**Background**

A supplier of car interiors needs the hidden tear seam of the passenger airbag cut into the back of polypropylene instrument panels. It wants an enclosed robotic laser scoring cell with a six-axis arm. The arm is part of the delivery and is the maker's own build. One operator loads and unloads panels by hand.

**Goals**

- Take panels up to 1,600 mm long, of about 6 kg.
- Carry 45 kg at the arm's tool flange (ISO 9409-1-100).
- Repeat the seam's place on the panel within 0.2 mm.
- Let no laser light out in any direction while working (class 1, IEC 60825-1).
- Keep the operator clear of all moving parts (ISO 13855), with no gap that traps fingers (ISO 13854).
- Draw the fume off at the cut.
- Give a view inside, a service door, and room for three spare fixture plates.

**Constraints**

- Floor area with the door shut, cabinets and guards included: 7.0 × 5.4 m. Clear height: 4.4 m.
- Mass: at most 7.5 t, on a level concrete floor that takes anchors.
- Supply: 400 V three-phase. The plant's extraction takes 2,100 m³/h through a 390 mm round duct.
- Indoor factory hall. A crane is available during installation only.
- Volume: 20 cells a year.
- Cost: premium plant. Reliability counts for more than price, but tooling must suit the small volume.
- The maker is a builder of special machines with its own machining, welding, sheet metal and paint shops. Its suppliers cover foundry work of all kinds, forging, extrusion, moulding, gears, printed circuits and standard automation parts.

**Design reasoning**

**What the brief asks of the machine**

The panel is light, but its fixture is not: I allow 29 kg for the two, an estimate. The hard cases are the arm at full stretch with 45 kg, an emergency stop, and a long panel passing through a light-tight wall.

**1. Move the panel, not the laser**

A suitable sealed CO2 source weighs 48 kg, more than the arm may carry. A beam led along the arm would need mirrors in every joint. So the laser stands still and the arm carries the panel, clamped on its fixture, under the nozzle. CO2 light at 10.6 µm suits plastic. I choose 150 W, with a depth sensor that ends each pulse train.

**2. One turning wall for loading**

A plain sliding drawer leaves a hole in the wall while it is out, so it needs a door as well, with its own drive and guard. Instead, part of the wall turns 180° on a bought indexing table (900 N·m) and closes the opening in both end positions.

- The panel's corner swings at √(1,020² + 800²) = 1,296 mm. The opening is 2,739 mm wide, or 1,369 mm each way, so it passes.
- The wall clears fixed edges by 40 mm. Strip brushes close the gap to light; their steel holders leave 34 mm. Fingers need 25 mm, and a gap of 32 mm would leave only 1 mm more than that at the holders, yet wall and opening may each be 4 mm off. Sag adds little: half the wall, about 42 kg, bends the 285 mm of lower bridge beside the table plate by 1.5×10⁵ × 285 / (210,000 × 3.1×10⁵) = 0.0007, or about 0.7 mm at the wall's end, even if head and sheet bear nothing. That asks 25 + 4 + 4 + 0.7 = 33.7 mm.
- The price is a low loading height: the nests stand 576 mm above the ground.

**3. Arm on a floor riser**

Hanging the arm would free the floor, but the 7.8 kN·m peak of axis 2 would put 7.8×10⁶ / 37,800 = 206 MPa into one 101.6 × 3 mm roof tube, close to yield before the arm's own weight is added. A 400 mm square riser of 9.53 mm plate sees about 4 MPa.

The pick-up point sets the arm's size. From the shoulder to the wrist centre it needs about 1,683 mm. Links of 900 and 960 mm with a 175 mm offset give 1,876 mm. Links of 700 and 800 mm would give 1,519 mm and fail.

**4. Six drives**

| Axis | Ratio | Rated torque | What the load asks |
|---|---|---|---|
| 1 | 150 | 1,600 N·m | no gravity; 45 kg at 2.186 m is 215 kg·m² |
| 2 | 161 | 2,900 N·m | payload 45 × 9.81 × 2.01 = 887 N·m, plus links |
| 3 | 130 | 980 N·m | payload 45 × 9.81 × 1.11 = 490 N·m, plus links |
| 4 | 60 | 180 N·m | about 120 N·m with the wrist bent |
| 5 | 80 | 153 N·m | 29 × 9.81 × 0.42 = about 120 N·m |
| 6 | 50 | 95 N·m | 29 kg may sit 0.33 m off the axis |

Axes 1 to 3 use cycloidal reducers whose own main bearings carry the links. Axes 5 and 6 use strain wave units with crossed rollers, to keep the wrist small. Axis 4 has two spur stages round a hollow shaft, with a split last wheel to take out play. Its rear crossed roller bearing alone locates the shaft; the front roller bearing lets it slide as the aluminium warms.

Every motor has a brake that closes without power. Axes 1 to 3 also have hard overtravel stops.

**5. Iron below, aluminium above**

Base, turning frame and lower arm are ductile iron; the cast housings from the elbow outward are A356, because their weight loads axes 2 and 3. The lower arm is a closed box with 7 mm walls. Some 300 mm above axis 2, the peak gives 7.8×10⁶ / 3.4×10⁵ = about 23 MPa.

At 20 a year, sand casting is right: dies would never pay, and welding such cored housings would cost more machining. The process asks for 1.5° draft, cores and machining stock.

**6. Cables inside the arm**

Long outside loops could catch on the fixture. The harness therefore runs through axes 1, 3 and 4. It passes axis 2 in one short outside loop, and only the tool changer's thin lead loops over axis 5. Loose, greased wires twist singly; axis 1 asks 180° / 0.285 m = 632° a metre. The thickest wires are expected to bear 640, which is a thin margin.

**7. A stiff bench for the optics**

The nozzle must stand clear of the pedestal so that the panel can move under it, so the optical plate overhangs by 1,076 mm. The 19.05 mm plate alone has 2.9×10⁵ mm⁴. Two ribs of 76.2 mm, screwed on, raise that to about 6.8×10⁶ if the joint doesn't slip.

**8. Fume**

A hood of 236 × 180 mm surrounds the nozzle. If it gets half of the plant's air, 0.292 m³/s / 0.0425 m² = 6.9 m/s passes its mouth. Slots in the overhead duct take the rest from the cabin.

**9. Cabin and guarding**

Welded 50.8 mm box frames carry 1.52 mm sheet; rails and studs lie behind the seams. Each wall is welded aside and bolted on through wide holes with large washers, which take up 4 mm each way. Solid plate walls would only add mass.

Light curtains and an area scanner guard the bay. The entry curtain alone stands too near the wall, so the scanner's field reaches 1,550 mm beyond the sweep: 1,600 mm/s × 0.25 s + about 1,150 mm. The wall turns only while both hands hold the start bar.

**10. Locating the panel**

A round and a diamond pin place the fixture on the wall; 3 mm of lead-in on their noses forgives the arm. An electric tool changer picks it up. The panel rests on four nests; two 8 mm pins locate it, one in a hole and one in a slot.

**Bought parts**

Servo motors, reducers, bearings, seals, belts, mitre gears, tool changer, indexing table, laser optics, safety devices, round duct fittings and four electrical cabinets.

**Making**

- Arm housings: sand-cast, then milled; forearm also turned.
- Gears and layshaft: turned, hobbed, case-hardened, bores or journals ground.
- Other shafts and stops: turned from 42CrMo4.
- Floor, walls, riser, pedestal: sawn sections and cut plate, welded and painted. The riser's top is faced and drilled after welding, so weld distortion doesn't reach the arm.
- Guard wings and fixture: aluminium, welded.

**Assembly**

1. Weld, level and anchor the floor frame; lay trunkings and plates.
2. Raise the overhead cable beam, columns, ring beams, rack and turning wall, so heavy welding ends before the arm and optics arrive.
3. Build the wrist, then the upper arm, then join base, frame and lower arm.
4. Pull the harness, fill the oil, close the covers.
5. Lower the arm, folded low, through the open top; set up the pedestal and optics.
6. Bolt on the walls; hang door and ducts.
7. Fit devices, cabinets and guard wings, lay the cables and hoses under the floor, close the hatches.
8. Align the beam, fit the laser's hoods and test the stops.

For service, floor hatches open where cables turn, the pedestal has two hand holes, and flat covers open the lower arm. How heavy parts are changed once the crane has gone isn't shown: lifting gear has to be worked out, first for the 48 kg laser source, 2.3 m up.

**Check against the brief**

The model that follows still lacks every change named in this table, and may not be released until each is made.

| Target | Verdict |
|---|---|
| Panel 1,600 mm | met for loading: 1,296 mm swing in 1,369 mm; the path under the nozzle is to be tested |
| 45 kg | to be tested at full stretch: with the load's centre at the flange, axis 3 has 490 N·m left for the links and axis 2 has 2,013 N·m; the links' own moments have to be summed first. Leaving out the hand's own weight, the load's centre may lie 0.34 m from the wrist centre for axis 5, and 0.21 m off axis 6 |
| Seam within 0.2 mm | to be tested, after a change: the flap's window lies 790 to 1,050 mm from the panel's round hole, and polypropylene grows about 0.1 mm per metre and kelvin, so 2 to 3 K use up the 0.2 mm. Hole and slot must change places (the nests' two pins are alike and stay), and the panel's permitted temperature is to be worked out |
| No light out | missed: there is no roof. One must go on the ring beams before the laser may run, raised over the laser's purge blower, which stands 46 mm higher than the beams. How it parts round the outlet duct, and lets in the 2,100 m³/h that the plant draws off but no light out, is to be worked out; seams, window pane and brushes in the sides are to be tested |
| Operator clear of moving parts | to be tested; rests on a 0.25 s stop |
| No finger trap at the turning wall | missed at one place: the wall's switch targets pass the fixed switch, on the cabin side, at 10 mm, which needs a guard. A fixed cover can't be one, since the wall would sweep over it just as closely; a safe place for the switch, or a switch that reads across at least the same 33.7 mm, is to be worked out. Elsewhere to be tested: the brush holders leave 34 mm, where 33.7 mm is asked |
| Fume at the cut | to be tested; the air split is an estimate |
| View, door, three spare plates | met: there is a window with a 6 mm pane, and the door is 1,136 mm wide; the fixture plate measures 790 × 1,580 mm, so the rack's arms are 700 mm long and stand 1,280 mm apart; arms of 400 mm, 300 mm apart, would suit only 400 × 760 mm. The plates leave 878 mm of aisle beside the riser's foot. The carried fixture reaches 1,073 mm from the wrist centre, which stays at least 1,318 mm from them in the work cycle. The top shelf is only 1,302 mm high, because the hand hangs down to 1,606 mm in the rest pose; on a shelf at 1,852 mm the wrist would strike the plate as axis 1 turns |
| 7.0 × 5.4 m, 4.4 m high | met by the hardware; about 6.4 × 4.8 m, 3.94 m. The scanner's field ends about 7.6 m from the cabinets' fronts; the buyer must be asked whether that floor can be kept free while the wall turns |
| 7.5 t | about 6 t by estimate; to be weighed |
| 400 V; 390 mm duct | met: 400 V motors, 390 mm round outlet |
| Cost | not costed |

**Trade-offs I accept, and one still open**

- Axis 6 turns with axis 5, because its belt runs on the forearm; the controller must correct it.
- The layshaft's small bearings have a static safety of only about 1.5 at peak torque.
- Still open: the twisting wires of axis 1 need a life test before release, and a longer free stretch if they fail it.

design.py (build123d, millimetres) builds the pieces and their assembly, and ends with product, the parts list, where each made piece names the folder of its shop programs. Its other words: bodies: what moves as one, the first standing still; joins: how the copies of a body hold; joints: a tree, each at 0 in the pose drawn; holds_by: the pair that keeps a setting, or hand, or load; lifts_off: kept on by its weight, or free to be pulled out; stops: copies that meet at the end of a range; couples: gears, screws, belts and cables; followers: pushed along until they touch; order: each copy with the way it comes from, and how far; show: about six seconds of the product at work; beside: lies by the product; pushed: stays until it is moved on; yearly: how many are made in a year; spec: the ratings, loads, sizes and flows of such a product; drives: what moves each axis; tools: tool points with their payload; harnesses: wires and cables with their ends, holds and runs, cut to length; tolerances: datums, sizes and fits that matter, by piece. Part 1 of 8:

FILE: design.py
"""Enclosed robotic laser scoring cell: six-axis arm, fixed laser, turning loading wall, cabin and extraction."""

import math
from collections import defaultdict, namedtuple

from build123d import *


# ---------------------------------------------------------------- kinds of size

# Machined features. A "way" points out of the metal, toward the spindle.
Holes = namedtuple("Holes", "spots way d depth kind", defaults=["through"])  # through, from behind, countersunk, flush, tapped (fine, through), reamed (jig, through)
Seat = namedtuple("Seat", "at way d depth cored lead", defaults=[0, 0])  # round pocket; cored: the hole that is there; lead: lead-in
Facing = namedtuple("Facing", "at way length width")
RingFace = namedtuple("RingFace", "at way d inner")
Keyway = namedtuple("Keyway", "at way length width depth")
Pocket = namedtuple("Pocket", "at way length width depth corner")
Groove = namedtuple("Groove", "at way inner d depth")  # a ring groove in a face
# Units and stock.
Servo = namedtuple("Servo", "side length pilot pcd screw shaft reach")
Reducer = namedtuple("Reducer", "od spigot rear out length front back pcd angles screw out_pcd out_count out_screw pin bore tube sleeve end")
Gear = namedtuple("Gear", "module teeth width bore grip", defaults=[-0.02])  # grip: how much the bore is under its shaft
Bearing = namedtuple("Bearing", "bore od width")
Ring = namedtuple("Ring", "bore cord")
StopPin = namedtuple("StopPin", "d sunk proud radius")
Tube = namedtuple("Tube", "w h wall length holes", defaults=[()])

WAYS = {"+X": Vector(1, 0, 0), "-X": Vector(-1, 0, 0), "+Y": Vector(0, 1, 0), "-Y": Vector(0, -1, 0), "+Z": Vector(0, 0, 1), "-Z": Vector(0, 0, -1)}
PITCH = {3: 0.5, 4: 0.7, 5: 0.8, 6: 1, 8: 1.25, 10: 1.5, 12: 1.75, 16: 2}  # ISO 261 coarse
CLEAR = {3: 3.4, 4: 4.5, 5: 5.5, 6: 6.6, 8: 9, 10: 11, 12: 13.5, 16: 17.5}  # ISO 273 medium
KEYS = {14: (5, 2), 19: (6, 2.5), 20: (6, 2.5), 24: (8, 3), 28: (8, 3), 80: (10, 3), 105: (10, 3), 120: (10, 3)}  # shaft: key's width, rise
DRAFT = 1.5  # on sand castings
SKIM = 10  # the face mill clears this much over a faced pad
BACKLASH = 0.08
SEAT_GRIP = 0.02  # bearing seats are N7
DOWEL_SLIP, DOWEL_ZONE = 8.03, 0.04  # the hole that slides over a pressed dowel, and the position tolerance of both its holes
SPIGOT_PLAY = 0.1  # on pilots of 125 and more
PORT_PITCH = 1  # oil ports M10 x 1, for plugs to DIN 908
SQUEEZE, GROOVE_WIDTH = 0.25, 1.4  # of an O-ring, in cords
SET_SCREW, SET_SCREW_L = 5, 8
FLUSH_SCREW, FLUSH_HEAD = 8, 17.92  # ISO 10642
RIVET_NUTS, SINK = {8: (11, 17), 10: (13, 22)}, 1.5  # thread: hole and length; depth of the countersunk head
WASHERS = {8: Bearing(9, 28, 3), 10: Bearing(10.5, 30, 2.5)}  # ISO 7094 and ISO 7093
WALL_PLAY, WASHER_ACCESS = 4, 32  # each way at a wall's bolts, for weldments to ISO 13920 A


def facing(at, way):
    """The plane through a point that looks along a way."""
    return Plane(origin=at, x_dir=(0, 1, 0) if "X" in way else (1, 0, 0), z_dir=WAYS[way])


def evenly(count):
    return [(k + 0.5) * 360 / count for k in range(count)]


def polar(radius, angle):
    return radius * math.cos(math.radians(angle)), radius * math.sin(math.radians(angle))


def bolt_circle(at, way, pcd, angles):
    return [facing(at, way).from_local_coords(polar(pcd / 2, angle)) for angle in angles]


def centres(a, b):
    return a.module * (a.teeth + b.teeth) / 2


def sealed_seat(ring, at, way, depth, cored=0):
    """A pilot bore with a step at its mouth, in which the unit's flange squeezes an O-ring."""
    step, cored = (1 - SQUEEZE) * ring.cord, cored or ring.bore - 6
    return [Seat(at, way, ring.bore + 2 * GROOVE_WIDTH * ring.cord, step, cored), Seat(Vector(at) - WAYS[way] * step, way, ring.bore, depth - step, cored, 0.5)]


def motor_seat(motor, at, way, wall, ring=None):
    """Pilot bore and tapped holes of a servo flange."""
    bore = sealed_seat(ring, at, way, wall) if ring else [Seat(at, way, motor.pilot, wall, motor.pilot - 6, 0.8)]
    return [*bore, Holes(bolt_circle(at, way, motor.pcd, evenly(4)), way, motor.screw, motor.screw + 5, "tapped")]


def oil_ports(spots, way, wall):
    return Holes(spots, way, 10, wall, "tapped fine through")


def zero_hole(at, way):
    """Each axis stands at zero when a straightedge lies on gauge pins in the holes on its two sides"""
    return Holes([at], way, 4, 7, "jig reamed")


def nut_holes(spots, way, screw, wall):
    return Holes(spots, way, RIVET_NUTS[screw][0], wall, "countersunk")


def set_screw_tap(hub_d, bore, z):
    """A radial hole in a hub, a quarter turn from its keyway."""
    return Holes([(0, hub_d / 2, z)], "+Y", SET_SCREW, (hub_d - bore) / 2 + 1, "tapped through")


def case_taps(unit, at, way, depth):
    return Holes(bolt_circle(at, way, unit.pcd, unit.angles), way, unit.screw, depth, "tapped")


def output_seat(unit, at, way, depth, cored):
    """Pilot recess and dowel hole for a reducer's output, whose face lies at the given point."""
    return [Seat(Vector(at) + WAYS[way] * depth, way, unit.out, depth, cored, 0.8),
            Holes(bolt_circle(at, way, unit.out_pcd, [0]), way, unit.pin, unit.pin + 1, "reamed")]


def far_wall_holes(spots, way, screw, across, wall, access=18, play=0):
    """A box section is bolted by its far wall; the tool reaches in through the near one."""
    far = [Vector(spot) - WAYS[way] * (across - wall) for spot in spots]
    return [Holes(far, way, screw + 2 * play if play else CLEAR[screw], wall, "from behind"), Holes(spots, way, access, wall)]


def wall_bolt_holes(spots, way, screw, across):
    """Wide holes under large washers take up what two weldments differ by."""
    return far_wall_holes(spots, way, screw, across, 3, WASHER_ACCESS, WALL_PLAY)


def output_holes(unit, at, way, depth):
    return Holes(bolt_circle(at, way, unit.out_pcd, evenly(unit.out_count)), way, CLEAR[unit.out_screw], depth, "from behind")


# ---------------------------------------------------------------- sizes of the arm
# Each link has X forward, Y to the left and Z up when all axes stand at zero.

ARM_AT = (1862, 1045, 1000)  # axis 1 on the mounting face
SHOULDER_X, SHOULDER_Z = 175, 495
LOWER_ARM = 900
ELBOW_Z = 175
FOREARM = 960
FLANGE_X = 135
POSE = {1: 92.5, 2: 34, 3: 5, 4: -10, 5: 10, 6: 0}
RANGE = {1: (-180, 180), 2: (-90, 150), 3: (-180, 75), 4: (-400, 400), 5: (-125, 120), 6: (-400, 400)}
SPEED = {1: 175, 2: 175, 3: 175, 4: 250, 5: 250, 6: 360}
PAYLOAD = 45

MAIN_MOTOR = Servo(130, 205, 110, 145, 8, 24, 55)  # axes 1 and 3
SHOULDER_MOTOR = Servo(180, 265, 114.3, 200, 10, 28, 60)
ROLL_MOTOR = Servo(100, 235, 95, 115, 8, 19, 36)
WRIST_MOTOR = Servo(80, 135, 70, 90, 6, 14, 34)  # axes 5 and 6
MOTOR_FLANGE = 14
SOCKET_RISE, SOCKET_BACK = 19, 44  # M23 power receptacle: its axis over the motor's side, its mouth from the motor's end
SOCKET_PITCH = 26  # from it to the resolver's M12 receptacle

BASE_REDUCER = Reducer(345, 284, 284, 260, 100, 25, 65, 316, evenly(12), 12, 220, 12, 12, 10, 90, 151, 120, 127)
SHOULDER_REDUCER = Reducer(330, 280, 280, 245, 125, 25, 65, 306, evenly(12), 12, 180, 8, 16, 10, 0, 0, 50, 200)
ELBOW_REDUCER = Reducer(250, 200, 200, 176, 72, 18, 42, 228, evenly(12), 10, 146, 8, 12, 10, 56, 131, 80, 99)
WRIST_REDUCER = Reducer(138, 110, 90, 80, 55, 36, 50, 125, [45, 75, 105, 135, 225, 255, 285, 315], 6, 48, 6, 8, 5, 0, 0, 14, 84)
RATIO = {1: 35, 2: 161, 3: 37, 5: 80, 6: 50}  # of the reducers alone

BASE_PINION, BASE_WHEEL = Gear(2.5, 22, 22, 24), Gear(2.5, 94, 22, 120, 0.09)
ELBOW_PINION, ELBOW_WHEEL = Gear(2, 24, 22, 24), Gear(2, 84, 22, 80, 0.08)
ROLL_PINION, LAY_WHEEL = Gear(1, 17, 14, 19), Gear(1, 127, 12, 20, 0.036)
LAY_PINION, ROLL_WHEEL = Gear(1.5, 18, 29, 0), Gear(1.5, 144, 11, 105, 0.08)
ROLL_RING = ROLL_WHEEL._replace(bore=118, grip=-0.04)  # the wheel's second half, turned against it until the mesh has no play
ROLL_SET = math.degrees(4 * BACKLASH / (ROLL_WHEEL.module * ROLL_WHEEL.teeth))
MESH_ROOM = 0.6  # round the pilot of motor 4, which is pushed into mesh before its screws are tightened
MITRE = Gear(2, 24, 10, 14)
MITRE_BACK, MITRE_HUB = 50, 36  # mounting distance and hub
MITRE_SHIM = Bearing(14.1, 20, 3)  # bears the thrust of each mitre gear and sets its play
PINION_HUB, PULLEY_HUB = (40, 12), (38, 8)  # diameter and length
PINION_TAP = set_screw_tap(PINION_HUB[0], MAIN_MOTOR.shaft, BASE_PINION.width + PINION_HUB[1] / 2)
PULLEY_TAP, MITRE_TAP = set_screw_tap(PULLEY_HUB[0], WRIST_MOTOR.shaft, -PULLEY_HUB[1] / 2), set_screw_tap(MITRE_HUB, MITRE.bore, MITRE_BACK - 10)
PULLEY_TEETH, BELT_PITCH, BELT_WIDTH = 32, 5, 15  # HTD 5M
PULLEY_R = PULLEY_TEETH * BELT_PITCH / (2 * math.pi) - 0.57
BEND_BELT, TURN_BELT = 650, 900

# Axis 4 is located by its rear bearing alone, a preloaded crossed roller ring that is clamped inside and out; the front one's rollers slide
FRONT_BEARING, REAR_BEARING = Bearing(120, 165, 22), Bearing(110, 145, 15)  # NU1924 and 11015
FRONT_GRIP = 0.08  # an R7 seat, which still grips when the aluminium is 45 K warm
RETAINER, RETAINER_PCD, RETAINER_NIP = Bearing(136, 176, 3.04), 162, 0.15  # the outer ring stands proud of its seat by the nip
FORK_BEARING, SMALL_BEARING = Bearing(100, 125, 13), Bearing(15, 32, 9)  # 61820 and 6002
LAY_BEARING, LAY_RELIEF = Bearing(15, 42, 13), 36  # 6302, and the recess in a seat's floor that clears its inner ring
LAY_SLIP = 0.02  # the lid's seat is H7, and slides over the layshaft's rear bearing
LAY_CAP = Bearing(0, 28, 7)  # shuts the hole through which an anvil backs the inner ring of the layshaft's front bearing
BASE_SEAL, ELBOW_SEAL = Bearing(95, 120, 12), Bearing(60, 75, 8)  # DIN 3760
FRONT_SEAL, REAR_SEAL = Bearing(125, 165, 12), Bearing(100, 120, 10)  # DIN 3760
CROSS_SEAL = Bearing(15, 26, 7)  # DIN 3760
TRUNNION_RING, TURN_RING = Ring(64, 2), Ring(WRIST_REDUCER.rear, 2)
BEND_RING = Ring(66, 2)  # shuts the mitre gears' oil bath, round the screws of the axis 5 reducer's output
SHAFT_ROOM = 3  # under the end of motor 2's shaft
FORK_FLOAT = 1.5  # the reducer alone locates axis 5: the fork bearing's outer ring slides in a G7 seat
BASE_RING, SHOULDER_RING, ELBOW_RING = (Ring(unit.rear, 3) for unit in (BASE_REDUCER, SHOULDER_REDUCER, ELBOW_REDUCER))
MAIN_MOTOR_RING, SHOULDER_MOTOR_RING = Ring(MAIN_MOTOR.pilot, 2), Ring(SHOULDER_MOTOR.pilot, 2)
COVER_T = 2.66
TURN_STOP, SHOULDER_STOP = StopPin(32, 32, 40, 205), StopPin(50, 60, 90, 210)  # overtravel stops of axes 1 and 2
STOP_GRIP, SHOULDER_STOP_CORED, SHOULDER_BUFFER = 0.04, 36, Bearing(SHOULDER_STOP.d, 100, 80)
ELBOW_STOP, ELBOW_STOP_GRIP, ELBOW_STOP_CORED = StopPin(50, 60, 90, 216), 0.08, 36  # of axis 3, shrunk into its boss
ELBOW_BUFFER = Bearing(ELBOW_STOP.d, 125, 80)  # meets the lower arm's flank, and takes a run-on of 420 J in 20 mm
DOG_D, DOG_H, DOG_FOOT, DOG_TRAVEL = 32, 72, (76, 44, 28), 35  # the pin of axis 1 pushes this dog aside, and so turns a full 180 degrees each way
CRUSH_TUBE, CRUSH_SUNK = Bearing(18.225, 22.225, 50), 6  # bears the drive's 22 kN, and folds 30 mm at about 42 kN under a run-on of 1.2 kJ
CRUSH_START, DOG_BUFFER_T = DOG_FOOT[0] / 2 - CRUSH_SUNK, 5  # a polyurethane cap on each tube takes a slow touch
THIN_CABLE = 2.8  # thin-walled FEP, for resolvers and sensors
LUG_GAP = 1  # the ring lug under an earth screw
CLIP_REACH, CLIP_LEG = 19, 1.8  # P-clip: screw to bundle, thickness of its legs

# Base
BASE_TOP, BASE_CEILING, BASE_REAR, BOX_TOP, BOX_HALF, FOOT_H = 100, 77, -410, 150, 112, 34
ANCHORS = [(x, y) for x in (230, -200, -374) for y in (-160, 160)]
LID_X, LID_L, LID_W = -328, 156, 212  # service lid over the boards
INLET_Z, INLET_PCD = 84, 136
BASE_BOLTS = Holes([(x, y, FOOT_H) for x, y in ANCHORS], "+Z", CLEAR[16], FOOT_H, "from behind")
BASE_DOWELS = Holes([(-290, y, 0) for y in (-160, 160)], "-Z", 12, 24, "reamed through")
BASE_DRAINS = Holes([(x, y, 0) for x in (-330, -150) for y in (-170, 170)], "-Z", 6.6, 16)
BASE_OUTPUT = output_holes(BASE_REDUCER, (0, 0, BASE_CEILING), "-Z", BASE_TOP - BASE_CEILING)
LID_TAPS = Holes([(LID_X + x, y, BOX_TOP) for x in (-55, 55) for y in (-97, 97)], "+Z", 5, 9, "tapped")
INLET_TAPS = Holes(bolt_circle((BASE_REAR, 0, INLET_Z), "-X", INLET_PCD, evenly(4)), "-X", 6, 15, "tapped through")
BASE_CLIP = Holes([(-190, CLIP_REACH, 48)], "-Z", 6, 12, "tapped")
BASE_EARTH = Holes([(-215, -60, 60)], "-Z", 6, 12, "tapped")
DOG_PAD, DOG_PLAY, DOG_COVER_T = (2 - TURN_STOP.radius, 0, 111), 0.3, 12.7
DOG_COVER, DOG_WALL_HALF, DOG_WALL_LOW = (82, 266), 140, 72  # the dog's way lies in a cross wall of the base, which bridges the cable tunnel
CASE_SWEEP = 338  # of the screw heads under the first reducer's case
DOG_SPOTS = [(DOG_PAD[0] + x, y) for x, rows in ((31, (-112, -52, 52, 112)), (-31, (-112, -30, 30, 112))) for y in rows]
DOG_TAPS = Holes([(x, y, DOG_PAD[2]) for x, y in DOG_SPOTS], "+Z", FLUSH_SCREW, 16, "tapped")
DOG_BOLTS = Holes([(x, y, DOG_COVER_T) for x, y in DOG_SPOTS], "+Z", CLEAR[FLUSH_SCREW], DOG_COVER_T, "flush")
DOG_WAY = Pocket(DOG_PAD, "+Z", 2 * (CRUSH_START + CRUSH_TUBE.width + DOG_BUFFER_T + DOG_TRAVEL), DOG_FOOT[1] + DOG_PLAY, DOG_FOOT[2] + DOG_PLAY, 9)
BASE_ZERO = zero_hole((20, -166.5, 92), "-Y")
BASE_CUTS = [
    Facing((-72, 0, 0), "-Z", 730, 440), RingFace((0, 0, BASE_CEILING), "-Z", 250, 120), BASE_BOLTS, BASE_DOWELS, BASE_DRAINS,
    *[Seat((x, y, z - 4), "-Z", 30, 4) for x, y, z in BASE_CLIP.spots + BASE_EARTH.spots], BASE_CLIP, BASE_EARTH,
    RingFace((0, 0, BASE_TOP + 5), "+Z", CASE_SWEEP, 110), *output_seat(BASE_REDUCER, (0, 0, BASE_TOP), "+Z", 5, 120), BASE_OUTPUT,
    Facing((LID_X, 0, BOX_TOP), "+Z", 220, 250), LID_TAPS, *[Seat((x, y, FOOT_H + 3), "+Z", 36, 3, 17) for x, y in ANCHORS],
    Facing(Vector(DOG_PAD) + Vector(9, 0, 0), "+Z", DOG_COVER[0] + 18, 330), DOG_WAY, DOG_TAPS,
    Facing((BASE_REAR, 0, INLET_Z), "-X", 440, 200), Seat((BASE_REAR, 0, INLET_Z), "-X", 104, 19), INLET_TAPS,
]

# Turning frame
DECK_Z, MOTOR_1_Z, CHAMBER_Z = BASE_TOP + BASE_REDUCER.back, 257, 232
MOTOR_1_X = -centres(BASE_PINION, BASE_WHEEL)
DRUM_R, DRUM_FACE, MOTOR_2_Y, HUB_Y = 208, -90, 108, -100
DRUM_SEAT = HUB_Y + SHOULDER_REDUCER.back
DRUM_CLIP = Holes([(82, 62, 292)], "+Y", 6, 12, "tapped")
DECK_CLIP = Holes([(-72, 118, MOTOR_1_Z)], "+Z", 6, 12, "tapped")
SHOULDER_STOP_AT = bolt_circle((SHOULDER_X, DRUM_FACE, SHOULDER_Z), "-Y", 2 * SHOULDER_STOP.radius, [240])[0]  # midway between the arm's two ends of travel
TURN_STOP_AT = Vector(TURN_STOP.radius, 0, DECK_Z)
FRAME_ZEROS = [zero_hole((20, -177.5, 182), "-Y"), zero_hole((SHOULDER_X + 200, -80, SHOULDER_Z), "+X")]
DRUM_PORTS = oil_ports([(SHOULDER_X + 150, 90, SHOULDER_Z), (SHOULDER_X, 90, SHOULDER_Z - 150)], "+Y", 11)  # filler at the oil's level, and drain
DECK_PORTS = oil_ports([(-70, -113, 240.5)], "+Z", 10)  # the oil of axis 1 is filled and sucked out here
FRAME_TOOLING = Holes([(0, y, DECK_Z) for y in (-168, 168)], "-Z", 6.6, 48)
FRAME_CUTS = [
    RingFace((0, 0, DECK_Z), "-Z", 380, 270), *sealed_seat(BASE_RING, (0, 0, DECK_Z), "-Z", 20),
    Seat((0, 0, CHAMBER_Z), "-Z", BASE_SEAL.od, BASE_SEAL.width, 102, 0.8), case_taps(BASE_REDUCER, (0, 0, DECK_Z), "-Z", 23), FRAME_TOOLING,
    RingFace(TURN_STOP_AT, "-Z", 110, 0), Seat(TURN_STOP_AT, "-Z", TURN_STOP.d, TURN_STOP.sunk, 0, 0.8),
    RingFace((SHOULDER_X, DRUM_FACE, SHOULDER_Z), "-Y", 420, 320), Seat((SHOULDER_X, DRUM_FACE, SHOULDER_Z), "-Y", 336, DRUM_SEAT - DRUM_FACE - 4, 328),
    Seat((SHOULDER_X, DRUM_SEAT - 4, SHOULDER_Z), "-Y", 334, 4, 274), *sealed_seat(SHOULDER_RING, (SHOULDER_X, DRUM_SEAT, SHOULDER_Z), "-Y", 22),
    case_taps(SHOULDER_REDUCER, (SHOULDER_X, DRUM_SEAT, SHOULDER_Z), "-Y", 23),
    RingFace(SHOULDER_STOP_AT, "-Y", 100, 0), Seat(SHOULDER_STOP_AT, "-Y", SHOULDER_STOP.d, SHOULDER_STOP.sunk, SHOULDER_STOP_CORED, 0.8),
    RingFace((SHOULDER_X, MOTOR_2_Y, SHOULDER_Z), "+Y", 260, 100), *motor_seat(SHOULDER_MOTOR, (SHOULDER_X, MOTOR_2_Y, SHOULDER_Z), "+Y", 8,
            SHOULDER_MOTOR_RING),
    Seat((82, 66, 292), "+Y", 30, 4), DRUM_CLIP, *[Seat((x, y + 4, z), "+Y", 18, 4) for x, y, z in DRUM_PORTS.spots], DRUM_PORTS,
    Facing((MOTOR_1_X, 25, MOTOR_1_Z), "+Z", 172, 270), *motor_seat(MAIN_MOTOR, (MOTOR_1_X, 0, MOTOR_1_Z), "+Z", 8, MAIN_MOTOR_RING), DECK_CLIP,
    *[Seat((x, y, z + 4), "+Z", 18, 4) for x, y, z in DECK_PORTS.spots], DECK_PORTS,
]

# Lower arm: height, outer side, inner side, half depth
BEAM_ROWS = [(0, -226, -108, 132), (150, -228, -104, 126), (300, -234, -84, 118), (450, -250, -112, 111), (600, -266, -146, 106), (750, -276, -168, 102),
             (900, -278, -174, 100)]
BEAM_PAD = (0, -83, 305)  # bears the arm on the mill
BEAM_WALL = 7
HUB_R, HUB_OUT, HUB_FLOOR = 145, -232, -126
HEAD_R, HEAD_Y, HEAD_OUT, HEAD_FLOOR = 112, -165, -285, -187
HUB_WINDOW, HUB_HOLE = (-45, 45, -208, -140, 95, 160), 110  # the harness comes in through the hub's cover and goes on into the girder
HAND_HOLES = [(330, -246, -104), (640, -278, -172)]  # height, face, clip boss
HUB_OUTPUT = output_holes(SHOULDER_REDUCER, (0, HUB_FLOOR, 0), "-Y", HUB_Y - HUB_FLOOR)
HEAD_OUTPUT = output_holes(ELBOW_REDUCER, (0, HEAD_FLOOR, LOWER_ARM), "-Y", HEAD_Y - HEAD_FLOOR)
HUB_COVER, HEAD_COVER, HAND_COVER = (284, 262), (218, 200), (116, 100)  # diameter, bolt circle
BEAM_CLIPS = Holes([(CLIP_REACH, boss, z) for z, _, boss in HAND_HOLES], "-Y", 6, 10, "tapped")
BEAM_EARTH = Holes([(-CLIP_REACH, HAND_HOLES[0][2], HAND_HOLES[0][0])], "-Y", 6, 10, "tapped")
BEAM_BOSSES = [(x - math.copysign(4, x), y, z) for x, y, z in BEAM_CLIPS.spots + BEAM_EARTH.spots]
BEAM_DRAINS = [Holes([(x, row[side], row[0]) for x in (-66, 66) for row in BEAM_ROWS[1::4]], way, 6.6, 14) for side, way in ((1, "-Y"), (2, "+Y"))]
LOWER_ARM_ZEROS = [zero_hole((HUB_R, -115, 0), "+X"), zero_hole((-HEAD_R, -176, LOWER_ARM), "-X")]
LOWER_ARM_CUTS = [
    Facing(BEAM_PAD, "+Y", 200, 130), RingFace((0, HUB_Y + 4, 0), "+Y", 300, 100), *output_seat(SHOULDER_REDUCER, (0, HUB_Y, 0), "+Y", 4, 110), HUB_OUTPUT,
    RingFace((0, HEAD_Y + 4, LOWER_ARM), "+Y", 234, 60), *output_seat(ELBOW_REDUCER, (0, HEAD_Y, LOWER_ARM), "+Y", 4, 80), HEAD_OUTPUT,
    RingFace((0, HUB_OUT, 0), "-Y", 310, 210), RingFace((0, HUB_FLOOR, 0), "-Y", 216, 110),
    RingFace((0, HEAD_OUT, LOWER_ARM), "-Y", 250, 150), RingFace((0, HEAD_FLOOR, LOWER_ARM), "-Y", 172, 72),
    Holes(bolt_circle((0, HUB_OUT, 0), "-Y", HUB_COVER[1], evenly(4)), "-Y", 5, 10, "tapped"),
    Holes(bolt_circle((0, HEAD_OUT, LOWER_ARM), "-Y", HEAD_COVER[1], evenly(4)), "-Y", 5, 10, "tapped"),
    *[RingFace((0, face, z), "-Y", 130, 30) for z, face, _ in HAND_HOLES],
    *[Holes(bolt_circle((0, face, z), "-Y", HAND_COVER[1], evenly(4)), "-Y", 5, 9, "tapped") for z, face, _ in HAND_HOLES],
    *[Seat((x, y - 4, z), "-Y", 24, 4) for x, y, z in BEAM_BOSSES], BEAM_CLIPS, BEAM_EARTH,
]

# Elbow housing
BARREL_REAR, BARREL_NOSE = -140, 254
ELBOW_FACE, MOTOR_3_Y = HEAD_Y + ELBOW_REDUCER.back, -35
MOTOR_3_X = centres(ELBOW_PINION, ELBOW_WHEEL)
ELBOW_DRUM = [(0, 0, 134), (MOTOR_3_X, 0, 98)]
CROWN_PADS, CROWN_Z = (-50, 20, 150), ELBOW_Z + 102  # equipment pads on the barrel's crown
CASE_PCD, CASE_ANGLES, CASE_DOWELS = 180, [30, 90, 150, 210, 270, 330], [60, 180]
ELBOW_CLIP = Holes([(-62, MOTOR_3_Y, 2)], "+Y", 6, 10, "tapped")
ELBOW_STOP_AT = bolt_circle((0, ELBOW_FACE - 25, 0), "-Y", 2 * ELBOW_STOP.radius, [90 + sum(RANGE[3]) / 2])[0]  # midway between the ends of travel
ELBOW_PORTS = oil_ports([(-104, MOTOR_3_Y, -12), (60, MOTOR_3_Y, -90)], "+Y", 21)  # filler and drain
BRACKET_TAPS = Holes([(-78, MOTOR_3_Y, -78), (-28, MOTOR_3_Y, -106)], "+Y", 6, 12, "tapped")
PINION_RELIEF = Seat((MOTOR_3_X, -86, 0), "+Y", 58, 6.5)  # the cored wall is milled back under motor 3's shaft and pinion
ELBOW_ZEROS = [zero_hole((-131.5, -112, 0), "-X"), zero_hole((235, 0, ELBOW_Z + 96), "+Z")]
ELBOW_CUTS = [
    RingFace((0, ELBOW_FACE, 0), "-Y", 280, 180), *sealed_seat(ELBOW_RING, (0, ELBOW_FACE, 0), "-Y", 34),
    case_taps(ELBOW_REDUCER, (0, ELBOW_FACE, 0), "-Y", 24),
    RingFace(ELBOW_STOP_AT, "-Y", 170, 0), Seat(ELBOW_STOP_AT, "-Y", ELBOW_STOP.d, ELBOW_STOP.sunk, ELBOW_STOP_CORED, 0.8),
    Facing((23, MOTOR_3_Y, -41), "+Y", 354, 218), Facing((180, MOTOR_3_Y, -10), "+Y", 90, 110),
    *motor_seat(MAIN_MOTOR, (MOTOR_3_X, MOTOR_3_Y, 0), "+Y", 8, MAIN_MOTOR_RING), PINION_RELIEF, ELBOW_PORTS,
    Seat((0, MOTOR_3_Y, 0), "+Y", ELBOW_SEAL.od, ELBOW_SEAL.width + 1, 66, 0.8), ELBOW_CLIP, BRACKET_TAPS,
    RingFace((BARREL_NOSE, 0, ELBOW_Z), "+X", 220, 120), Seat((BARREL_NOSE, 0, ELBOW_Z), "+X", FRONT_BEARING.od - FRONT_GRIP, 36, 148, 0.8),
    RingFace((BARREL_REAR, 0, ELBOW_Z), "-X", 226, 126), Holes(bolt_circle((BARREL_REAR, 0, ELBOW_Z), "-X", CASE_PCD, CASE_ANGLES), "-X", 8, 17, "tapped"),
    Holes(bolt_circle((BARREL_REAR, 0, ELBOW_Z), "-X", CASE_PCD, CASE_DOWELS), "-X", 8, 12, "reamed"),
]

# Gear case of axis 4, its lid and the rear cap; outlines are circles (y, z, radius)
CASE_FLOOR, CASE_BACK, LID_T, CAP_BACK = -160, -213, 15.88, -282
LID_BACK = CASE_BACK - LID_T
LAY_Y, MOTOR_4_ANGLE = centres(LAY_PINION, ROLL_WHEEL), -15
MOTOR_4_Y, MOTOR_4_Z = (a + b for a, b in zip((LAY_Y, ELBOW_Z), polar(centres(ROLL_PINION, LAY_WHEEL), MOTOR_4_ANGLE)))
CASE_OUTLINE = [(-55, 55, 43), (222, 45, 33), (190, 185, 75), (0, ELBOW_Z, 130)]
CAP_TOP = [(-50, 76, 40), (222, 78, 30), (188, 185, 68), (0, ELBOW_Z, 122)]
CASE_ROOM = [(0, ELBOW_Z, 114), (MOTOR_4_Y, MOTOR_4_Z, 50), (LAY_Y + 30, ELBOW_Z + 5, 70)]
PASSAGE = (120, 42, 22)  # the wrist harness passes under the gears
CAP_WALL, CAP_LIP, CAP_BORE, CAP_SEAT = 5, 3, 106, 37
LID_SPOTS = [(-121, 175), (-40, 290), (130, 266), (246, 200), (200, 92), (-45, 55)]
LID_DOWELS = [(-72, 40), (240, 110)]  # reamed in one set-up with the bearing seats, in case and lid
CAP_SPOTS = [(-78, 78), (-55, 260), (100, 257), (228, 95)]
CASE_FACE = CASE_FLOOR + RETAINER_NIP
LAY_SHOULDER = CASE_FLOOR - 2  # behind the layshaft's front bearing
LAY_REAR, LAY_FRONT = CASE_BACK - LAY_BEARING.width, LAY_SHOULDER + LAY_BEARING.width
CASE_BOLTS = Holes(bolt_circle((CASE_FACE, 0, ELBOW_Z), "-X", CASE_PCD, CASE_ANGLES), "-X", CLEAR[8], BARREL_REAR - CASE_FACE, "from behind")
RETAINER_TAPS = Holes(bolt_circle((CASE_FACE, 0, ELBOW_Z), "-X", RETAINER_PCD, evenly(12)), "-X", 4, 11, "tapped")
RETAINER_BOLTS = Holes(bolt_circle((0, 0, RETAINER.width), "+Z", RETAINER_PCD, evenly(12)), "+Z", CLEAR[4], RETAINER.width)
CASE_CUTS = [
    Facing((BARREL_REAR, 66, 155), "+X", 440, 340), CASE_BOLTS,
    *motor_seat(ROLL_MOTOR._replace(pilot=ROLL_MOTOR.pilot + MESH_ROOM), (BARREL_REAR, MOTOR_4_Y, MOTOR_4_Z), "+X", 6),
    Holes(bolt_circle((BARREL_REAR, 0, ELBOW_Z), "-X", CASE_PCD, CASE_DOWELS), "+X", DOWEL_SLIP, 10, "reamed"),
    Seat((BARREL_REAR, LAY_Y, ELBOW_Z), "+X", LAY_CAP.od, BARREL_REAR - LAY_FRONT, 0, 0.8),
    Facing((CASE_BACK, 66, 155), "-X", 440, 340), RingFace((CASE_FACE, 0, ELBOW_Z), "-X", 204, 104),
    Seat((CASE_FACE, 0, ELBOW_Z), "-X", REAR_BEARING.od - SEAT_GRIP, REAR_BEARING.width - RETAINER_NIP, 126, 0.8), RETAINER_TAPS,
    Seat((LAY_SHOULDER - 1, LAY_Y, ELBOW_Z), "-X", LAY_BEARING.od - SEAT_GRIP, LAY_BEARING.width + 1, 0, 0.8),
    Seat((LAY_FRONT, LAY_Y, ELBOW_Z), "-X", LAY_RELIEF, 0.5), Holes([(CASE_BACK, y, z) for y, z in LID_SPOTS], "-X", 6, 14, "tapped"),
    Holes([(CASE_BACK, y, z) for y, z in LID_DOWELS], "-X", 8, 12, "reamed"),
]
LID_CLIP = (95, 92)
LID_CUTS = [  # the lid lies flat, outer face down: its x and y are the elbow's y and z
    Seat((0, ELBOW_Z, LID_T), "+Z", REAR_SEAL.od, LID_T + 0.5, 114, 0.8),
    Seat((LAY_Y, ELBOW_Z, LID_T), "+Z", LAY_BEARING.od + LAY_SLIP, LAY_BEARING.width, 0, 0.8),
    Seat((LAY_Y, ELBOW_Z, LID_T - LAY_BEARING.width), "+Z", LAY_RELIEF, 0.5), Holes([(y, z, LID_T) for y, z in LID_DOWELS], "+Z", DOWEL_SLIP, 10, "reamed"),
]
GEAR_LID_TAPS = [Holes([(y, z, 0) for y, z in CAP_SPOTS], "-Z", 5, 10, "tapped"), Holes([(*LID_CLIP, 0)], "-Z", 6, 10, "tapped")]
CAP_BOLTS = Holes([(LID_BACK - CAP_SEAT, y, z) for y, z in CAP_SPOTS], "-X", CLEAR[5], CAP_SEAT, "from behind")
CAP_CUTS = [Facing((LID_BACK, 66, 155), "+X", 440, 340), CAP_BOLTS, *[Seat((CAP_BACK, y, z), "-X", 12, LID_BACK - CAP_SEAT - CAP_BACK) for y, z in CAP_SPOTS]]

# Turned pieces of axis 4: (radius, place along the forearm); all bearing journals are k5
SHAFT_END, SHAFT_BORE, WHEEL_X, LAY_X = 262, 88.9, -191, -197
SHAFT_PCD = 107
TUBE_SHAFT = [(SHAFT_BORE / 2, -226), (49, -226), (50, -224), (50, -202), (51.7, -202), (52.5, -201), (52.5, CASE_FLOOR), (54.2, CASE_FLOOR), (55.01, -159),
              (55.01, CASE_FLOOR + REAR_BEARING.width), (58.5, CASE_FLOOR + REAR_BEARING.width),
              (58.5, 216), (60.01, 218), (60.01, 240), (62.5, 240), (62.5, SHAFT_END - 2), (61.5, SHAFT_END), (SHAFT_BORE / 2, SHAFT_END)]
SHAFT_WAIST = [(58.5, -130), (50.5, -105), (50.5, 180), (58.5, 205)]
CIRCLIP = Bearing(101, 116, 4)  # DIN 471 for a shaft of 105
SHAFT_CUTS = [Holes(bolt_circle((0, 0, SHAFT_END), "+Z", SHAFT_PCD, evenly(8)), "+Z", 8, 20, "tapped"), Keyway((52.5, 0, -176), "+X", 26, 10, 4)]
LAYSHAFT = [(0, LAY_REAR), (7, LAY_REAR), (7.505, LAY_REAR + 0.5), (7.505, CASE_BACK), (9.5, CASE_BACK), (10, -212.5), (10, LAY_X), (15, LAY_X),
            (15, LAY_X + LAY_PINION.width), (10, LAY_X + LAY_PINION.width), (10, LAY_SHOULDER), (7.505, LAY_SHOULDER), (7.505, LAY_FRONT - 0.5),
            (7, LAY_FRONT), (0, LAY_FRONT)]
LAY_KEYWAY = Keyway((10, 0, LAY_X - 7), "+X", 12, 6, 3.5)
ROLL_PINION_SHAFT = [(0, -210), (9.5, -210), (9.5, -196), (6.5, -196), (6.5, -184), (17.5, -184), (18, -183.5), (18, -146.5), (17.5, -146), (10.01, -146),
                     (9.51, -146.5),
                     (9.51, -178), (0, -178)]
ROLL_KEYWAY, ROLL_TAP = (-172, -146), set_screw_tap(36, ROLL_PINION.bore, -160)

# Forearm, along axis 4 from the elbow
FOREARM_END, FOREARM_FLOOR, NECK_PCD = 470, 280, 162
FOREARM_SKIN = [(0, 252), (58, 252), (84, 255), (86, 290), (78, 300), (76, 345), (80, 352), (80, 372), (73, 380), (72, 440), (73, 444), (92, 447), (92, 472),
                (60, 476), (0, 476)]
FOREARM_BOLTS = Holes(bolt_circle((FOREARM_FLOOR, 0, 0), "+X", SHAFT_PCD, evenly(8)), "+X", CLEAR[8], FOREARM_FLOOR - SHAFT_END, "from behind")
NECK_BOLTS = Holes(bolt_circle((FOREARM_END - 20, 0, 0), "-X", NECK_PCD, evenly(8)), "-X", CLEAR[8], 20, "from behind")
FOREARM_CUTS = [
    RingFace((FOREARM_END, 0, 0), "+X", 210, 110), RingFace((FOREARM_FLOOR, 0, 0), "+X", 124, 24), NECK_BOLTS,
    Holes(bolt_circle((FOREARM_END, 0, 0), "+X", NECK_PCD, [0, 180]), "+X", 8, 12, "reamed"),
    RingFace((SHAFT_END - 4, 0, 0), "-X", 180, 70), Seat((SHAFT_END - 4, 0, 0), "-X", FRONT_SEAL.bore + SPIGOT_PLAY, 4, 84, 0.8), FOREARM_BOLTS,
]
FOREARM_ZERO = zero_hole((272, 0, 85.5), "+Z")
NECK_GROOVE = (146, FOREARM_END - 28, FOREARM_END - 20)  # turned behind the flange, under the screw heads

# Wrist, about the wrist centre
NECK_X = FOREARM_END - FOREARM
WRIST_R, WRIST_SIDE, WRIST_REAR, FORK_GAP, THROAT = 88, 105, -400, 74, -165
TILT_SIDE, BEND_Y = 58, 55
TURN_X = FLANGE_X - 20  # output face of the axis 6 reducer
TILT_FACE = TURN_X - WRIST_REDUCER.back
MOTOR_5_X, MOTOR_6_X = (-(belt - PULLEY_TEETH * BELT_PITCH) / 2 for belt in (BEND_BELT, TURN_BELT))
PULLEY_Y, SIDE_COVER_H, MOTOR_PLATE_T = 119, 43, 6.35
SIDE_SPOTS = [(50, 59), (50, -59), (-140, 76), (-140, -76), (-459, 50), (-459, -50)]
PLATE_SPOTS = [(x, z) for x in (-28, 36) for z in (-68, 68)]
PLATE_CLIP = (-56, 30)
SADDLE_X, SADDLE_Z = -455, 94
GROMMET_AT = (-340, -20, SADDLE_Z)
SADDLE_TAPS = Holes([(SADDLE_X, y, SADDLE_Z) for y in (-55, 15)], "+Z", 8, 14, "tapped")
WRIST_CUTS = [
    Facing((-200, WRIST_SIDE, 0), "+Y", 620, 200), Seat((0, WRIST_SIDE, 0), "+Y", 139, WRIST_SIDE - BEND_Y - WRIST_REDUCER.front, 102),
    Seat((0, BEND_Y + WRIST_REDUCER.front, 0), "+Y", WRIST_REDUCER.spigot, 18, 102, 0.8),
    Holes(bolt_circle((0, BEND_Y + WRIST_REDUCER.front, 0), "+Y", WRIST_REDUCER.pcd, WRIST_REDUCER.angles), "+Y", 6, 17, "tapped through"),
    Holes([(x, WRIST_SIDE, z) for x, z in SIDE_SPOTS] + [(MOTOR_5_X + x, WRIST_SIDE, z) for x, z in PLATE_SPOTS], "+Y", 5, 12, "tapped"),
    Facing((-200, -WRIST_SIDE, 0), "-Y", 620, 200), Seat((0, -WRIST_SIDE, 0), "-Y", FORK_BEARING.od + 0.03, 20 + FORK_FLOAT, 102, 0.8),
    Seat((0, 20 + FORK_FLOAT - WRIST_SIDE, 0), "-Y", 117, 12 - FORK_FLOAT, 102),
    Holes([(x, -WRIST_SIDE, z) for x, z in SIDE_SPOTS] + [(MOTOR_6_X + x, -WRIST_SIDE, z) for x, z in PLATE_SPOTS], "-Y", 5, 12, "tapped"),
    RingFace((NECK_X, 0, 0), "-X", 210, 110), Holes(bolt_circle((NECK_X, 0, 0), "-X", NECK_PCD, evenly(8)), "-X", 8, 17, "tapped"),
    Holes(bolt_circle((NECK_X, 0, 0), "-X", NECK_PCD, [0, 180]), "-X", DOWEL_SLIP, 10, "reamed"),
    Facing((SADDLE_X, -20, SADDLE_Z), "+Z", 60, 170), SADDLE_TAPS, Seat(Vector(GROMMET_AT) + Vector(0, 0, 2), "+Z", 20, 2), Holes([GROMMET_AT], "+Z", 10, 7),
]
WRIST_ZERO, TILT_ZEROS = zero_hole((-8, 90, 86), "+Z"), [zero_hole((-8, 28, 57.5), "+Z"), zero_hole((55, 0, -71.5), "-Z")]
SIDE_CLIP = Holes([(-120, 0, SIDE_COVER_H)], "+Z", 6, 10, "tapped")  # its boss stands between the belt's strands
SIDE_BOLTS = Holes([(x, y, 20) for x, y in SIDE_SPOTS], "+Z", CLEAR[5], 20, "from behind")
SIDE_COVER_CUTS = [Facing((-200, 0, 0), "-Z", 620, 200), SIDE_BOLTS, SIDE_CLIP,
                   *[Seat((x, y, SIDE_COVER_H), "+Z", 11, SIDE_COVER_H - 20) for x, y in SIDE_SPOTS]]
TRUNNION_PCD = 84
TILT_PORTS = oil_ports([(-54, y, 0) for y in (-22, 22)], "-X", 15)  # filler and drain of the mitre gears' oil bath
COLLAR_TAP = Holes([(52, 0, 69.5)], "+Z", 6, 11, "tapped")  # holds the torque arm of the changer's slip ring
TILT_OUTPUT = output_holes(WRIST_REDUCER, (0, BEND_Y - 12, 0), "-Y", 12)
TILT_SCREW_L, TILT_WASHER = 25, Bearing(WRIST_REDUCER.out_screw, 15, 1.6)  # a captive washer, ISO 10673 S, spreads each screw's load on the casting
TILT_CUTS = [
    Facing((5, TILT_SIDE, 0), "+Y", 170, 170), *output_seat(WRIST_REDUCER, (0, BEND_Y, 0), "+Y", TILT_SIDE - BEND_Y, 20), TILT_OUTPUT,
    Groove((0, BEND_Y, 0), "+Y", BEND_RING.bore, BEND_RING.bore + 2 * GROOVE_WIDTH * BEND_RING.cord, (1 - SQUEEZE) * BEND_RING.cord),
    Facing((5, -TILT_SIDE, 0), "-Y", 170, 170), *sealed_seat(TRUNNION_RING, (0, -TILT_SIDE, 0), "-Y", 22), RingFace((0, BEND_Y - 12, 0), "-Y", 63.4, 0),
    Holes(bolt_circle((0, -TILT_SIDE, 0), "-Y", TRUNNION_PCD, evenly(6)), "-Y", 5, 12, "tapped"),
    RingFace((TILT_FACE, 0, 0), "+X", 170, 50), *sealed_seat(TURN_RING, (TILT_FACE, 0, 0), "+X", 6, 60),
    case_taps(WRIST_REDUCER, (TILT_FACE, 0, 0), "+X", 13),
    *[Seat((x - 4, y, z), "-X", 18, 4) for x, y, z in TILT_PORTS.spots], TILT_PORTS, RingFace(COLLAR_TAP.spots[0], "+Z", 70, 0), COLLAR_TAP,
]
TRUNNION = [(16.5, 53), (31.4, 53), (31.98, 53.6), (31.98, TILT_SIDE), (49.2, TILT_SIDE), (50.01, 59), (50.01, 98), (53, 98), (53, 102.5), (52.5, 103),
            (16.5, 103),
            (15.99, 102.5), (15.99, 94), (13, 94), (13, 62), (15.99, 62), (15.99, 53.5)]
TRUNNION_BOLTS = Holes(bolt_circle((0, 0, 103), "+Z", TRUNNION_PCD, evenly(6)), "+Z", CLEAR[5], 103 - TILT_SIDE)
CROSS_SHAFT = [(0, 24), (6.5, 24), (6.99, 24.5), (6.99, MITRE_BACK + MITRE_SHIM.width), (7.505, MITRE_BACK + MITRE_SHIM.width + 0.5), (7.505, 103), (9.5, 103),
               (9.5, PULLEY_Y - PULLEY_HUB[1]), (6.99, PULLEY_Y - PULLEY_HUB[1]), (6.99, 138.5), (6.5, 139), (0, 139)]
CROSS_KEYWAYS = [Keyway((7, 0, z), "+X", 14, 5, 3) for z in (38, PULLEY_Y + 10)]
TURN_KEYWAY = Keyway((7, 0, WRIST_REDUCER.end - 10), "+X", 14, 5, 3)
# Tool flange: ISO 9409-1-100-6-M8
TOOL_FLANGE = [(0, -20), (40.02, -20), (40.02, -22.5), (40.5, -23), (61.5, -23), (62.5, -22), (62.5, -1), (61.5, 0), (32, 0), (31.5, -0.5), (31.5, -6), (0, -6)]
TOOL_TAPS = Holes(bolt_circle((0, 0, 0), "+Z", 100, evenly(6)), "+Z", 8, 14, "tapped")
FLANGE_BOLTS = Holes(bolt_circle((0, 0, -14), "+Z", WRIST_REDUCER.out_pcd, evenly(6)), "+Z", CLEAR[8], 6)
FLANGE_CUTS = [
    TOOL_TAPS, Holes([(50, 0, 0)], "+Z", 8, 10, "reamed"), *[Seat(spot + Vector(0, 0, 8), "+Z", 14, 8) for spot in FLANGE_BOLTS.spots], FLANGE_BOLTS,
    Holes([(WRIST_REDUCER.out_pcd / 2, 0, -20)], "-Z", WRIST_REDUCER.pin, 6, "reamed"),
]
FLANGE_ZERO = zero_hole((0, -63.5, -11), "-Y")
CHANGER_H, CHANGER_R, BALLS_Z = 28, 64, 9  # the lock's balls lie this far beyond the mating face
CHANGER_PINS, CHANGER_PIN = [(-50, 0), (50, 0)], (10, 12)  # they clock the fixture and carry the torque of axis 6
COLLAR_R, COLLAR_X = 74, (FLANGE_X + 3, FLANGE_X + 21)  # stator of the changer's slip ring
COLLAR_SOCKET = ((sum(COLLAR_X) / 2, -COLLAR_R - 16, 0), "-Y")

# Boards under the service lid: length, width, place along the lid
BRAKE_BOARD, MEASURING_BOARD = (46, 160, -38), (72, 160, 24)

BRAKE_AMPS = {1: 0.6, 2: 0.7, 3: 0.6, 4: 0.3, 5: 0.25, 6: 0.25}
BOARD_DROP, BOARD_T, BUTTON_PITCH = 10, 1.6, 20
BUTTON_COVER_T = 1.52  # guards the brake release buttons, and comes off with two screws
SHROUD_D, SHROUD_L, INLET_T = 177.8, 236, 6.35
INLET_PLATE = (196, 182, 50)
SHROUD_Z = 92  # its axis over the mounting face
INLETS = {"signal": (-22, -24), "sensor": (22, -24)}  # M23 feed-throughs in the connector plate
POWER_Y, POWER_FLANGE, POWER_OPENING, POWER_BACK = 19, (93, 43, 4), (60, 35), 16  # heavy-duty connector, size 10 B
POWER_TAPS = Holes([(x, POWER_Y + y, INLET_T) for x in (-41.5, 41.5) for y in (-16, 16)], "+Z", 4, INLET_T, "tapped through")
SHROUD_TAPS = Holes(bolt_circle((0, INLET_Z - SHROUD_Z, INLET_T), "+Z", 202, evenly(4)), "+Z", 5, INLET_T, "tapped through")
M12_STUB = 12

INTERFACE, INTERFACE_AT, INTERFACE_TILT = (215, 130, 90), (-129, -45, -219), -39
BRACKET_T = 6.35


# ---------------------------------------------------------------- sizes of the cell
# The loading wall stands on x = 0, the window wall on y = 0.

CABIN_X, CABIN_Y, CABIN_Z = 4100, 4700, 3000
MID_Y = CABIN_Y / 2
BAR, POST, SKID = 50.8, 101.6, 177.8  # stock box sections
SKIN, DECK, SLAB = 1.52, 6.35, 19.05  # stock sheet and plate
FLOOR = SKID + DECK
STUD_BASE = {6: (25, 1.5), 10: (30, 2), 16: (50, 3)}  # weld studs: diameter and height of the base
FOOTING = FLOOR + STUD_BASE[16][1]
PAD_W, PAD_T = 76.2, 25.4  # riser and pedestal are bolted to bars that are welded on the floor beams
PAD_TOP, PAD_ROOM = SKID + PAD_T, 16  # the floor plates leave room for the welds
SEAM = 4  # between panels and between floor plates
LUG, LUG_T = 20, 3  # fixing lugs of bought devices

# Floor
CROSS_BEAMS = [660, 1500, MID_Y, 2680, 2925, 3775]
FLOOR_PLATES = {  # length, width, corners
    "Robot floor plate": (2428, 1448, [(52, 52)]),
    "Table floor plate": (2428, 1180, [(52, 1500)]),
    "Middle floor plate": (2428, 1095, [(52, 2680)]),
    "Laser floor plate": (2428, 873, [(52, 3775)]),
    "Door floor plate": (1568, 873, [(2480, 3775)]),
    "Long aisle plate": (784, 1448, [(2480, 52), (3264, 52)]),
    "Aisle plate": (784, 850, [(2480, 1500), (3264, 1500), (2480, 2925), (3264, 2925)]),
    "Short aisle plate": (1568, 575, [(2480, MID_Y)]),
}
PRY_NOTCH, PLATE_CORNER = (50, 36), 15  # the aisle plates are levered into place by a notch in one edge

# Cable ways under the floor
CABLE_Z, CABLE_HOLE, FLOOR_HOLE, PANEL_HOLE = 55, 44, 76, 16
CROSSING_X, STOP_Y, STOP_Z = 1300, 150, 110
LANES = {"robot": CROSS_BEAMS[1] - POST, "table": MID_Y - POST, "laser": CROSS_BEAMS[5] + POST, "water": CROSS_BEAMS[5] + 2 * POST}
BAY_CROSSINGS = [(STOP_Y, STOP_Z), (LANES["table"], CABLE_Z)]
TRUNKING_END = CABIN_X - POST - 4  # each runs straight and unbroken from the cabinets' beam to a hatch, or to the pedestal
TRUNKINGS = {name: Tube(POST, BAR, 2, length) for name, length in (("Trunking", 2590), ("Long trunking", 3110), ("Short trunking", 1490))}
FLOOR_HATCH, HATCH_LEDGE = (560, 300), 40  # flush hatches lie over every place where a cable turns
HATCHES = [(1210, 1100, 90), (1090, 400, 0), (440, 400, 0), (720, 1950, 90)]  # x, y, turn
HATCH_BOLTS = Holes([(side * (FLOOR_HATCH[0] - HATCH_LEDGE) / 2, 0, DECK) for side in (-1, 1)], "+Z", CLEAR[8], DECK)
HATCH_TAPS = Holes(HATCH_BOLTS.spots, "+Z", 8, DECK, "tapped through")
GLAND_AT = (390, 270)  # along its bay and over the ground: leads pass straight from a plinth into the cabin

# Walls: welded frames with panels, bolted to the floor beams and the ring beams
SIDE_BOLTS_Y, END_BOLTS_X = [230, 700, 1600, 3100, 4000, 4470], [400, 1200, 2500, 3300, 3820]
END_LENGTH = CABIN_X - 2 * BAR
COURSE = (CABIN_Z - SKID) / 3
RAIL_PITCH = (CABIN_Z - SKID - BAR) / 3
RAILS_Z = [SKID + BAR / 2 + k * RAIL_PITCH for k in range(4)]
SIDE_BAY = CABIN_Y / 5
SIDE_STUDS = [BAR / 2 + k * (CABIN_Y - BAR) / 5 for k in range(6)]
NARROW_BAY, WIDE_BAY = 775, 1275
END_SEAMS = [0, NARROW_BAY, 2 * NARROW_BAY, 2 * NARROW_BAY + WIDE_BAY]
END_STUDS = [1.5 * BAR, *END_SEAMS[1:], CABIN_X - 1.5 * BAR]
INSET = BAR + POST / 2  # columns and ring beams
COLUMN_X = 1570
RING_BOLTS_Y, RING_BOLTS_X = [500, 1400, 3300, 4200], [(INSET + COLUMN_X) / 2 + x for x in (-400, 400)]
CLEATS_X, CLEAT, CLEAT_T = [2600, 3720], (48, 100, 60), 4.76  # angle cleats hold the end walls to the tie beams and the cabinets to the wall
CLEAT_BOLTS = [Holes([(CLEAT_T, 0, 1.5 * BAR)], "+X", CLEAR[8], CLEAT_T), Holes([(32, 0, CLEAT_T)], "+Z", CLEAR[8], CLEAT_T)]
JAMB = SIDE_STUDS[1] + BAR / 2  # edge of the loading opening
OPENING_Z = 1390
DOOR_X, DOOR_GAP = END_STUDS[3] + BAR / 2, 6
DOOR_W, DOOR_H = END_STUDS[4] - BAR / 2 - DOOR_X - 2 * DOOR_GAP, 2 * RAIL_PITCH - BAR - 2 * DOOR_GAP
DOOR_Z = SKID + BAR + DOOR_GAP
HINGE_D, HINGE_L = 20, 70
REBATE_L = CABIN_X - BAR - POST - DOOR_X + BAR / 2  # strips behind the door's gaps keep the laser's light in; the column covers the fourth
HATCH, HATCH_AT = (125, 170, 16), (3800, 478)

SIDE_BEAM = Tube(POST, SKID, DECK, CABIN_Y, [nut_holes([(-BAR / 2, -SKID / 2, y) for y in SIDE_BOLTS_Y if not JAMB < y < CABIN_Y - JAMB], "-Y", 10, DECK),
                                             Holes([(POST / 2, SKID / 2 - z, y) for y, z in BAY_CROSSINGS], "+X", CABLE_HOLE, POST)])
EARTH_Y = 2690  # the cabin's earth screw lies in the mains cabinet's plinth
CABIN_EARTH = Holes([(-POST / 2, SKID / 2 - 80, CABIN_Y - EARTH_Y)], "-X", 6, DECK, "tapped through")
CABLE_BEAM = Tube(POST, SKID, DECK, CABIN_Y, [nut_holes([(-BAR / 2, -SKID / 2, y) for y in SIDE_BOLTS_Y], "-Y", 10, DECK), CABIN_EARTH,
                                              Holes([(POST / 2, SKID / 2 - CABLE_Z, CABIN_Y - y) for y in LANES.values()], "+X", CABLE_HOLE, POST)])
END_BEAM = Tube(POST, SKID, DECK, CABIN_X - 2 * POST, [nut_holes([(u, SKID / 2, x - POST) for x in END_BOLTS_X], "+Y", 10, DECK) for u in (-BAR / 2, BAR / 2)])
CROSS_BEAM = Tube(POST, SKID, 4.76, CABIN_X - 2 * POST, [Holes([(POST / 2, CABLE_Z - SKID / 2, CROSSING_X - POST)], "+X", CABLE_HOLE, POST)])
SIDE_SILL = Tube(BAR, BAR, 3, CABIN_Y, wall_bolt_holes([(0, -BAR / 2, y) for y in SIDE_BOLTS_Y], "-Y", 10, BAR))
SHORT_SILL = Tube(BAR, BAR, 3, JAMB, wall_bolt_holes([(0, -BAR / 2, y) for y in SIDE_BOLTS_Y[:2]], "-Y", 10, BAR))
END_SILL = Tube(BAR, BAR, 3, END_LENGTH, wall_bolt_holes([(0, BAR / 2, x - BAR) for x in END_BOLTS_X], "+Y", 10, BAR))
SIDE_HEAD = Tube(BAR, BAR, 3, CABIN_Y, [nut_holes([(BAR / 2, 0, y) for y in RING_BOLTS_Y], "+X", 8, 3)])
TOWER_Y = CABIN_Y - 70
TOWER_RAIL = SIDE_HEAD._replace(holes=[*SIDE_HEAD.holes, Holes([(0, -BAR / 2, TOWER_Y)], "-Y", PANEL_HOLE, BAR)])  # passes the signal tower's lead
DISPLAY_AT, BAY_CAMERA_AT = (2500, 2270), (MID_Y, 2620)
END_HEAD = Tube(BAR, BAR, 3, END_LENGTH, [nut_holes([(BAR / 2, 0, x - BAR) for x in RING_BOLTS_X + CLEATS_X], "+X", 8, 3)])
SIDE_RAIL, END_RAIL, SHORT_RAIL = (Tube(BAR, BAR, 3, length) for length in (CABIN_Y, END_LENGTH, JAMB))
DOORWAY_RAIL = Tube(BAR, BAR, 3, DOOR_X - 2 * BAR)
WALL_STUD, JAMB_POST = Tube(BAR, BAR, 3, RAIL_PITCH - BAR), Tube(BAR, BAR, 3, 2 * RAIL_PITCH - BAR)
LINTEL = Tube(BAR, BAR, 3, CABIN_Y - 2 * JAMB)
LINTEL_STUD = Tube(BAR, BAR, 3, RAILS_Z[2] - OPENING_Z - 1.5 * BAR)  # behind the panels' seams
COLUMN = Tube(POST, POST, 4.76, CABIN_Z - FLOOR - DECK, [Holes([WAYS[way] * BAR + Vector(0, 0, 2200)], way, 20, 4.76) for way in ("-X", "-Y")])  # lifting holes
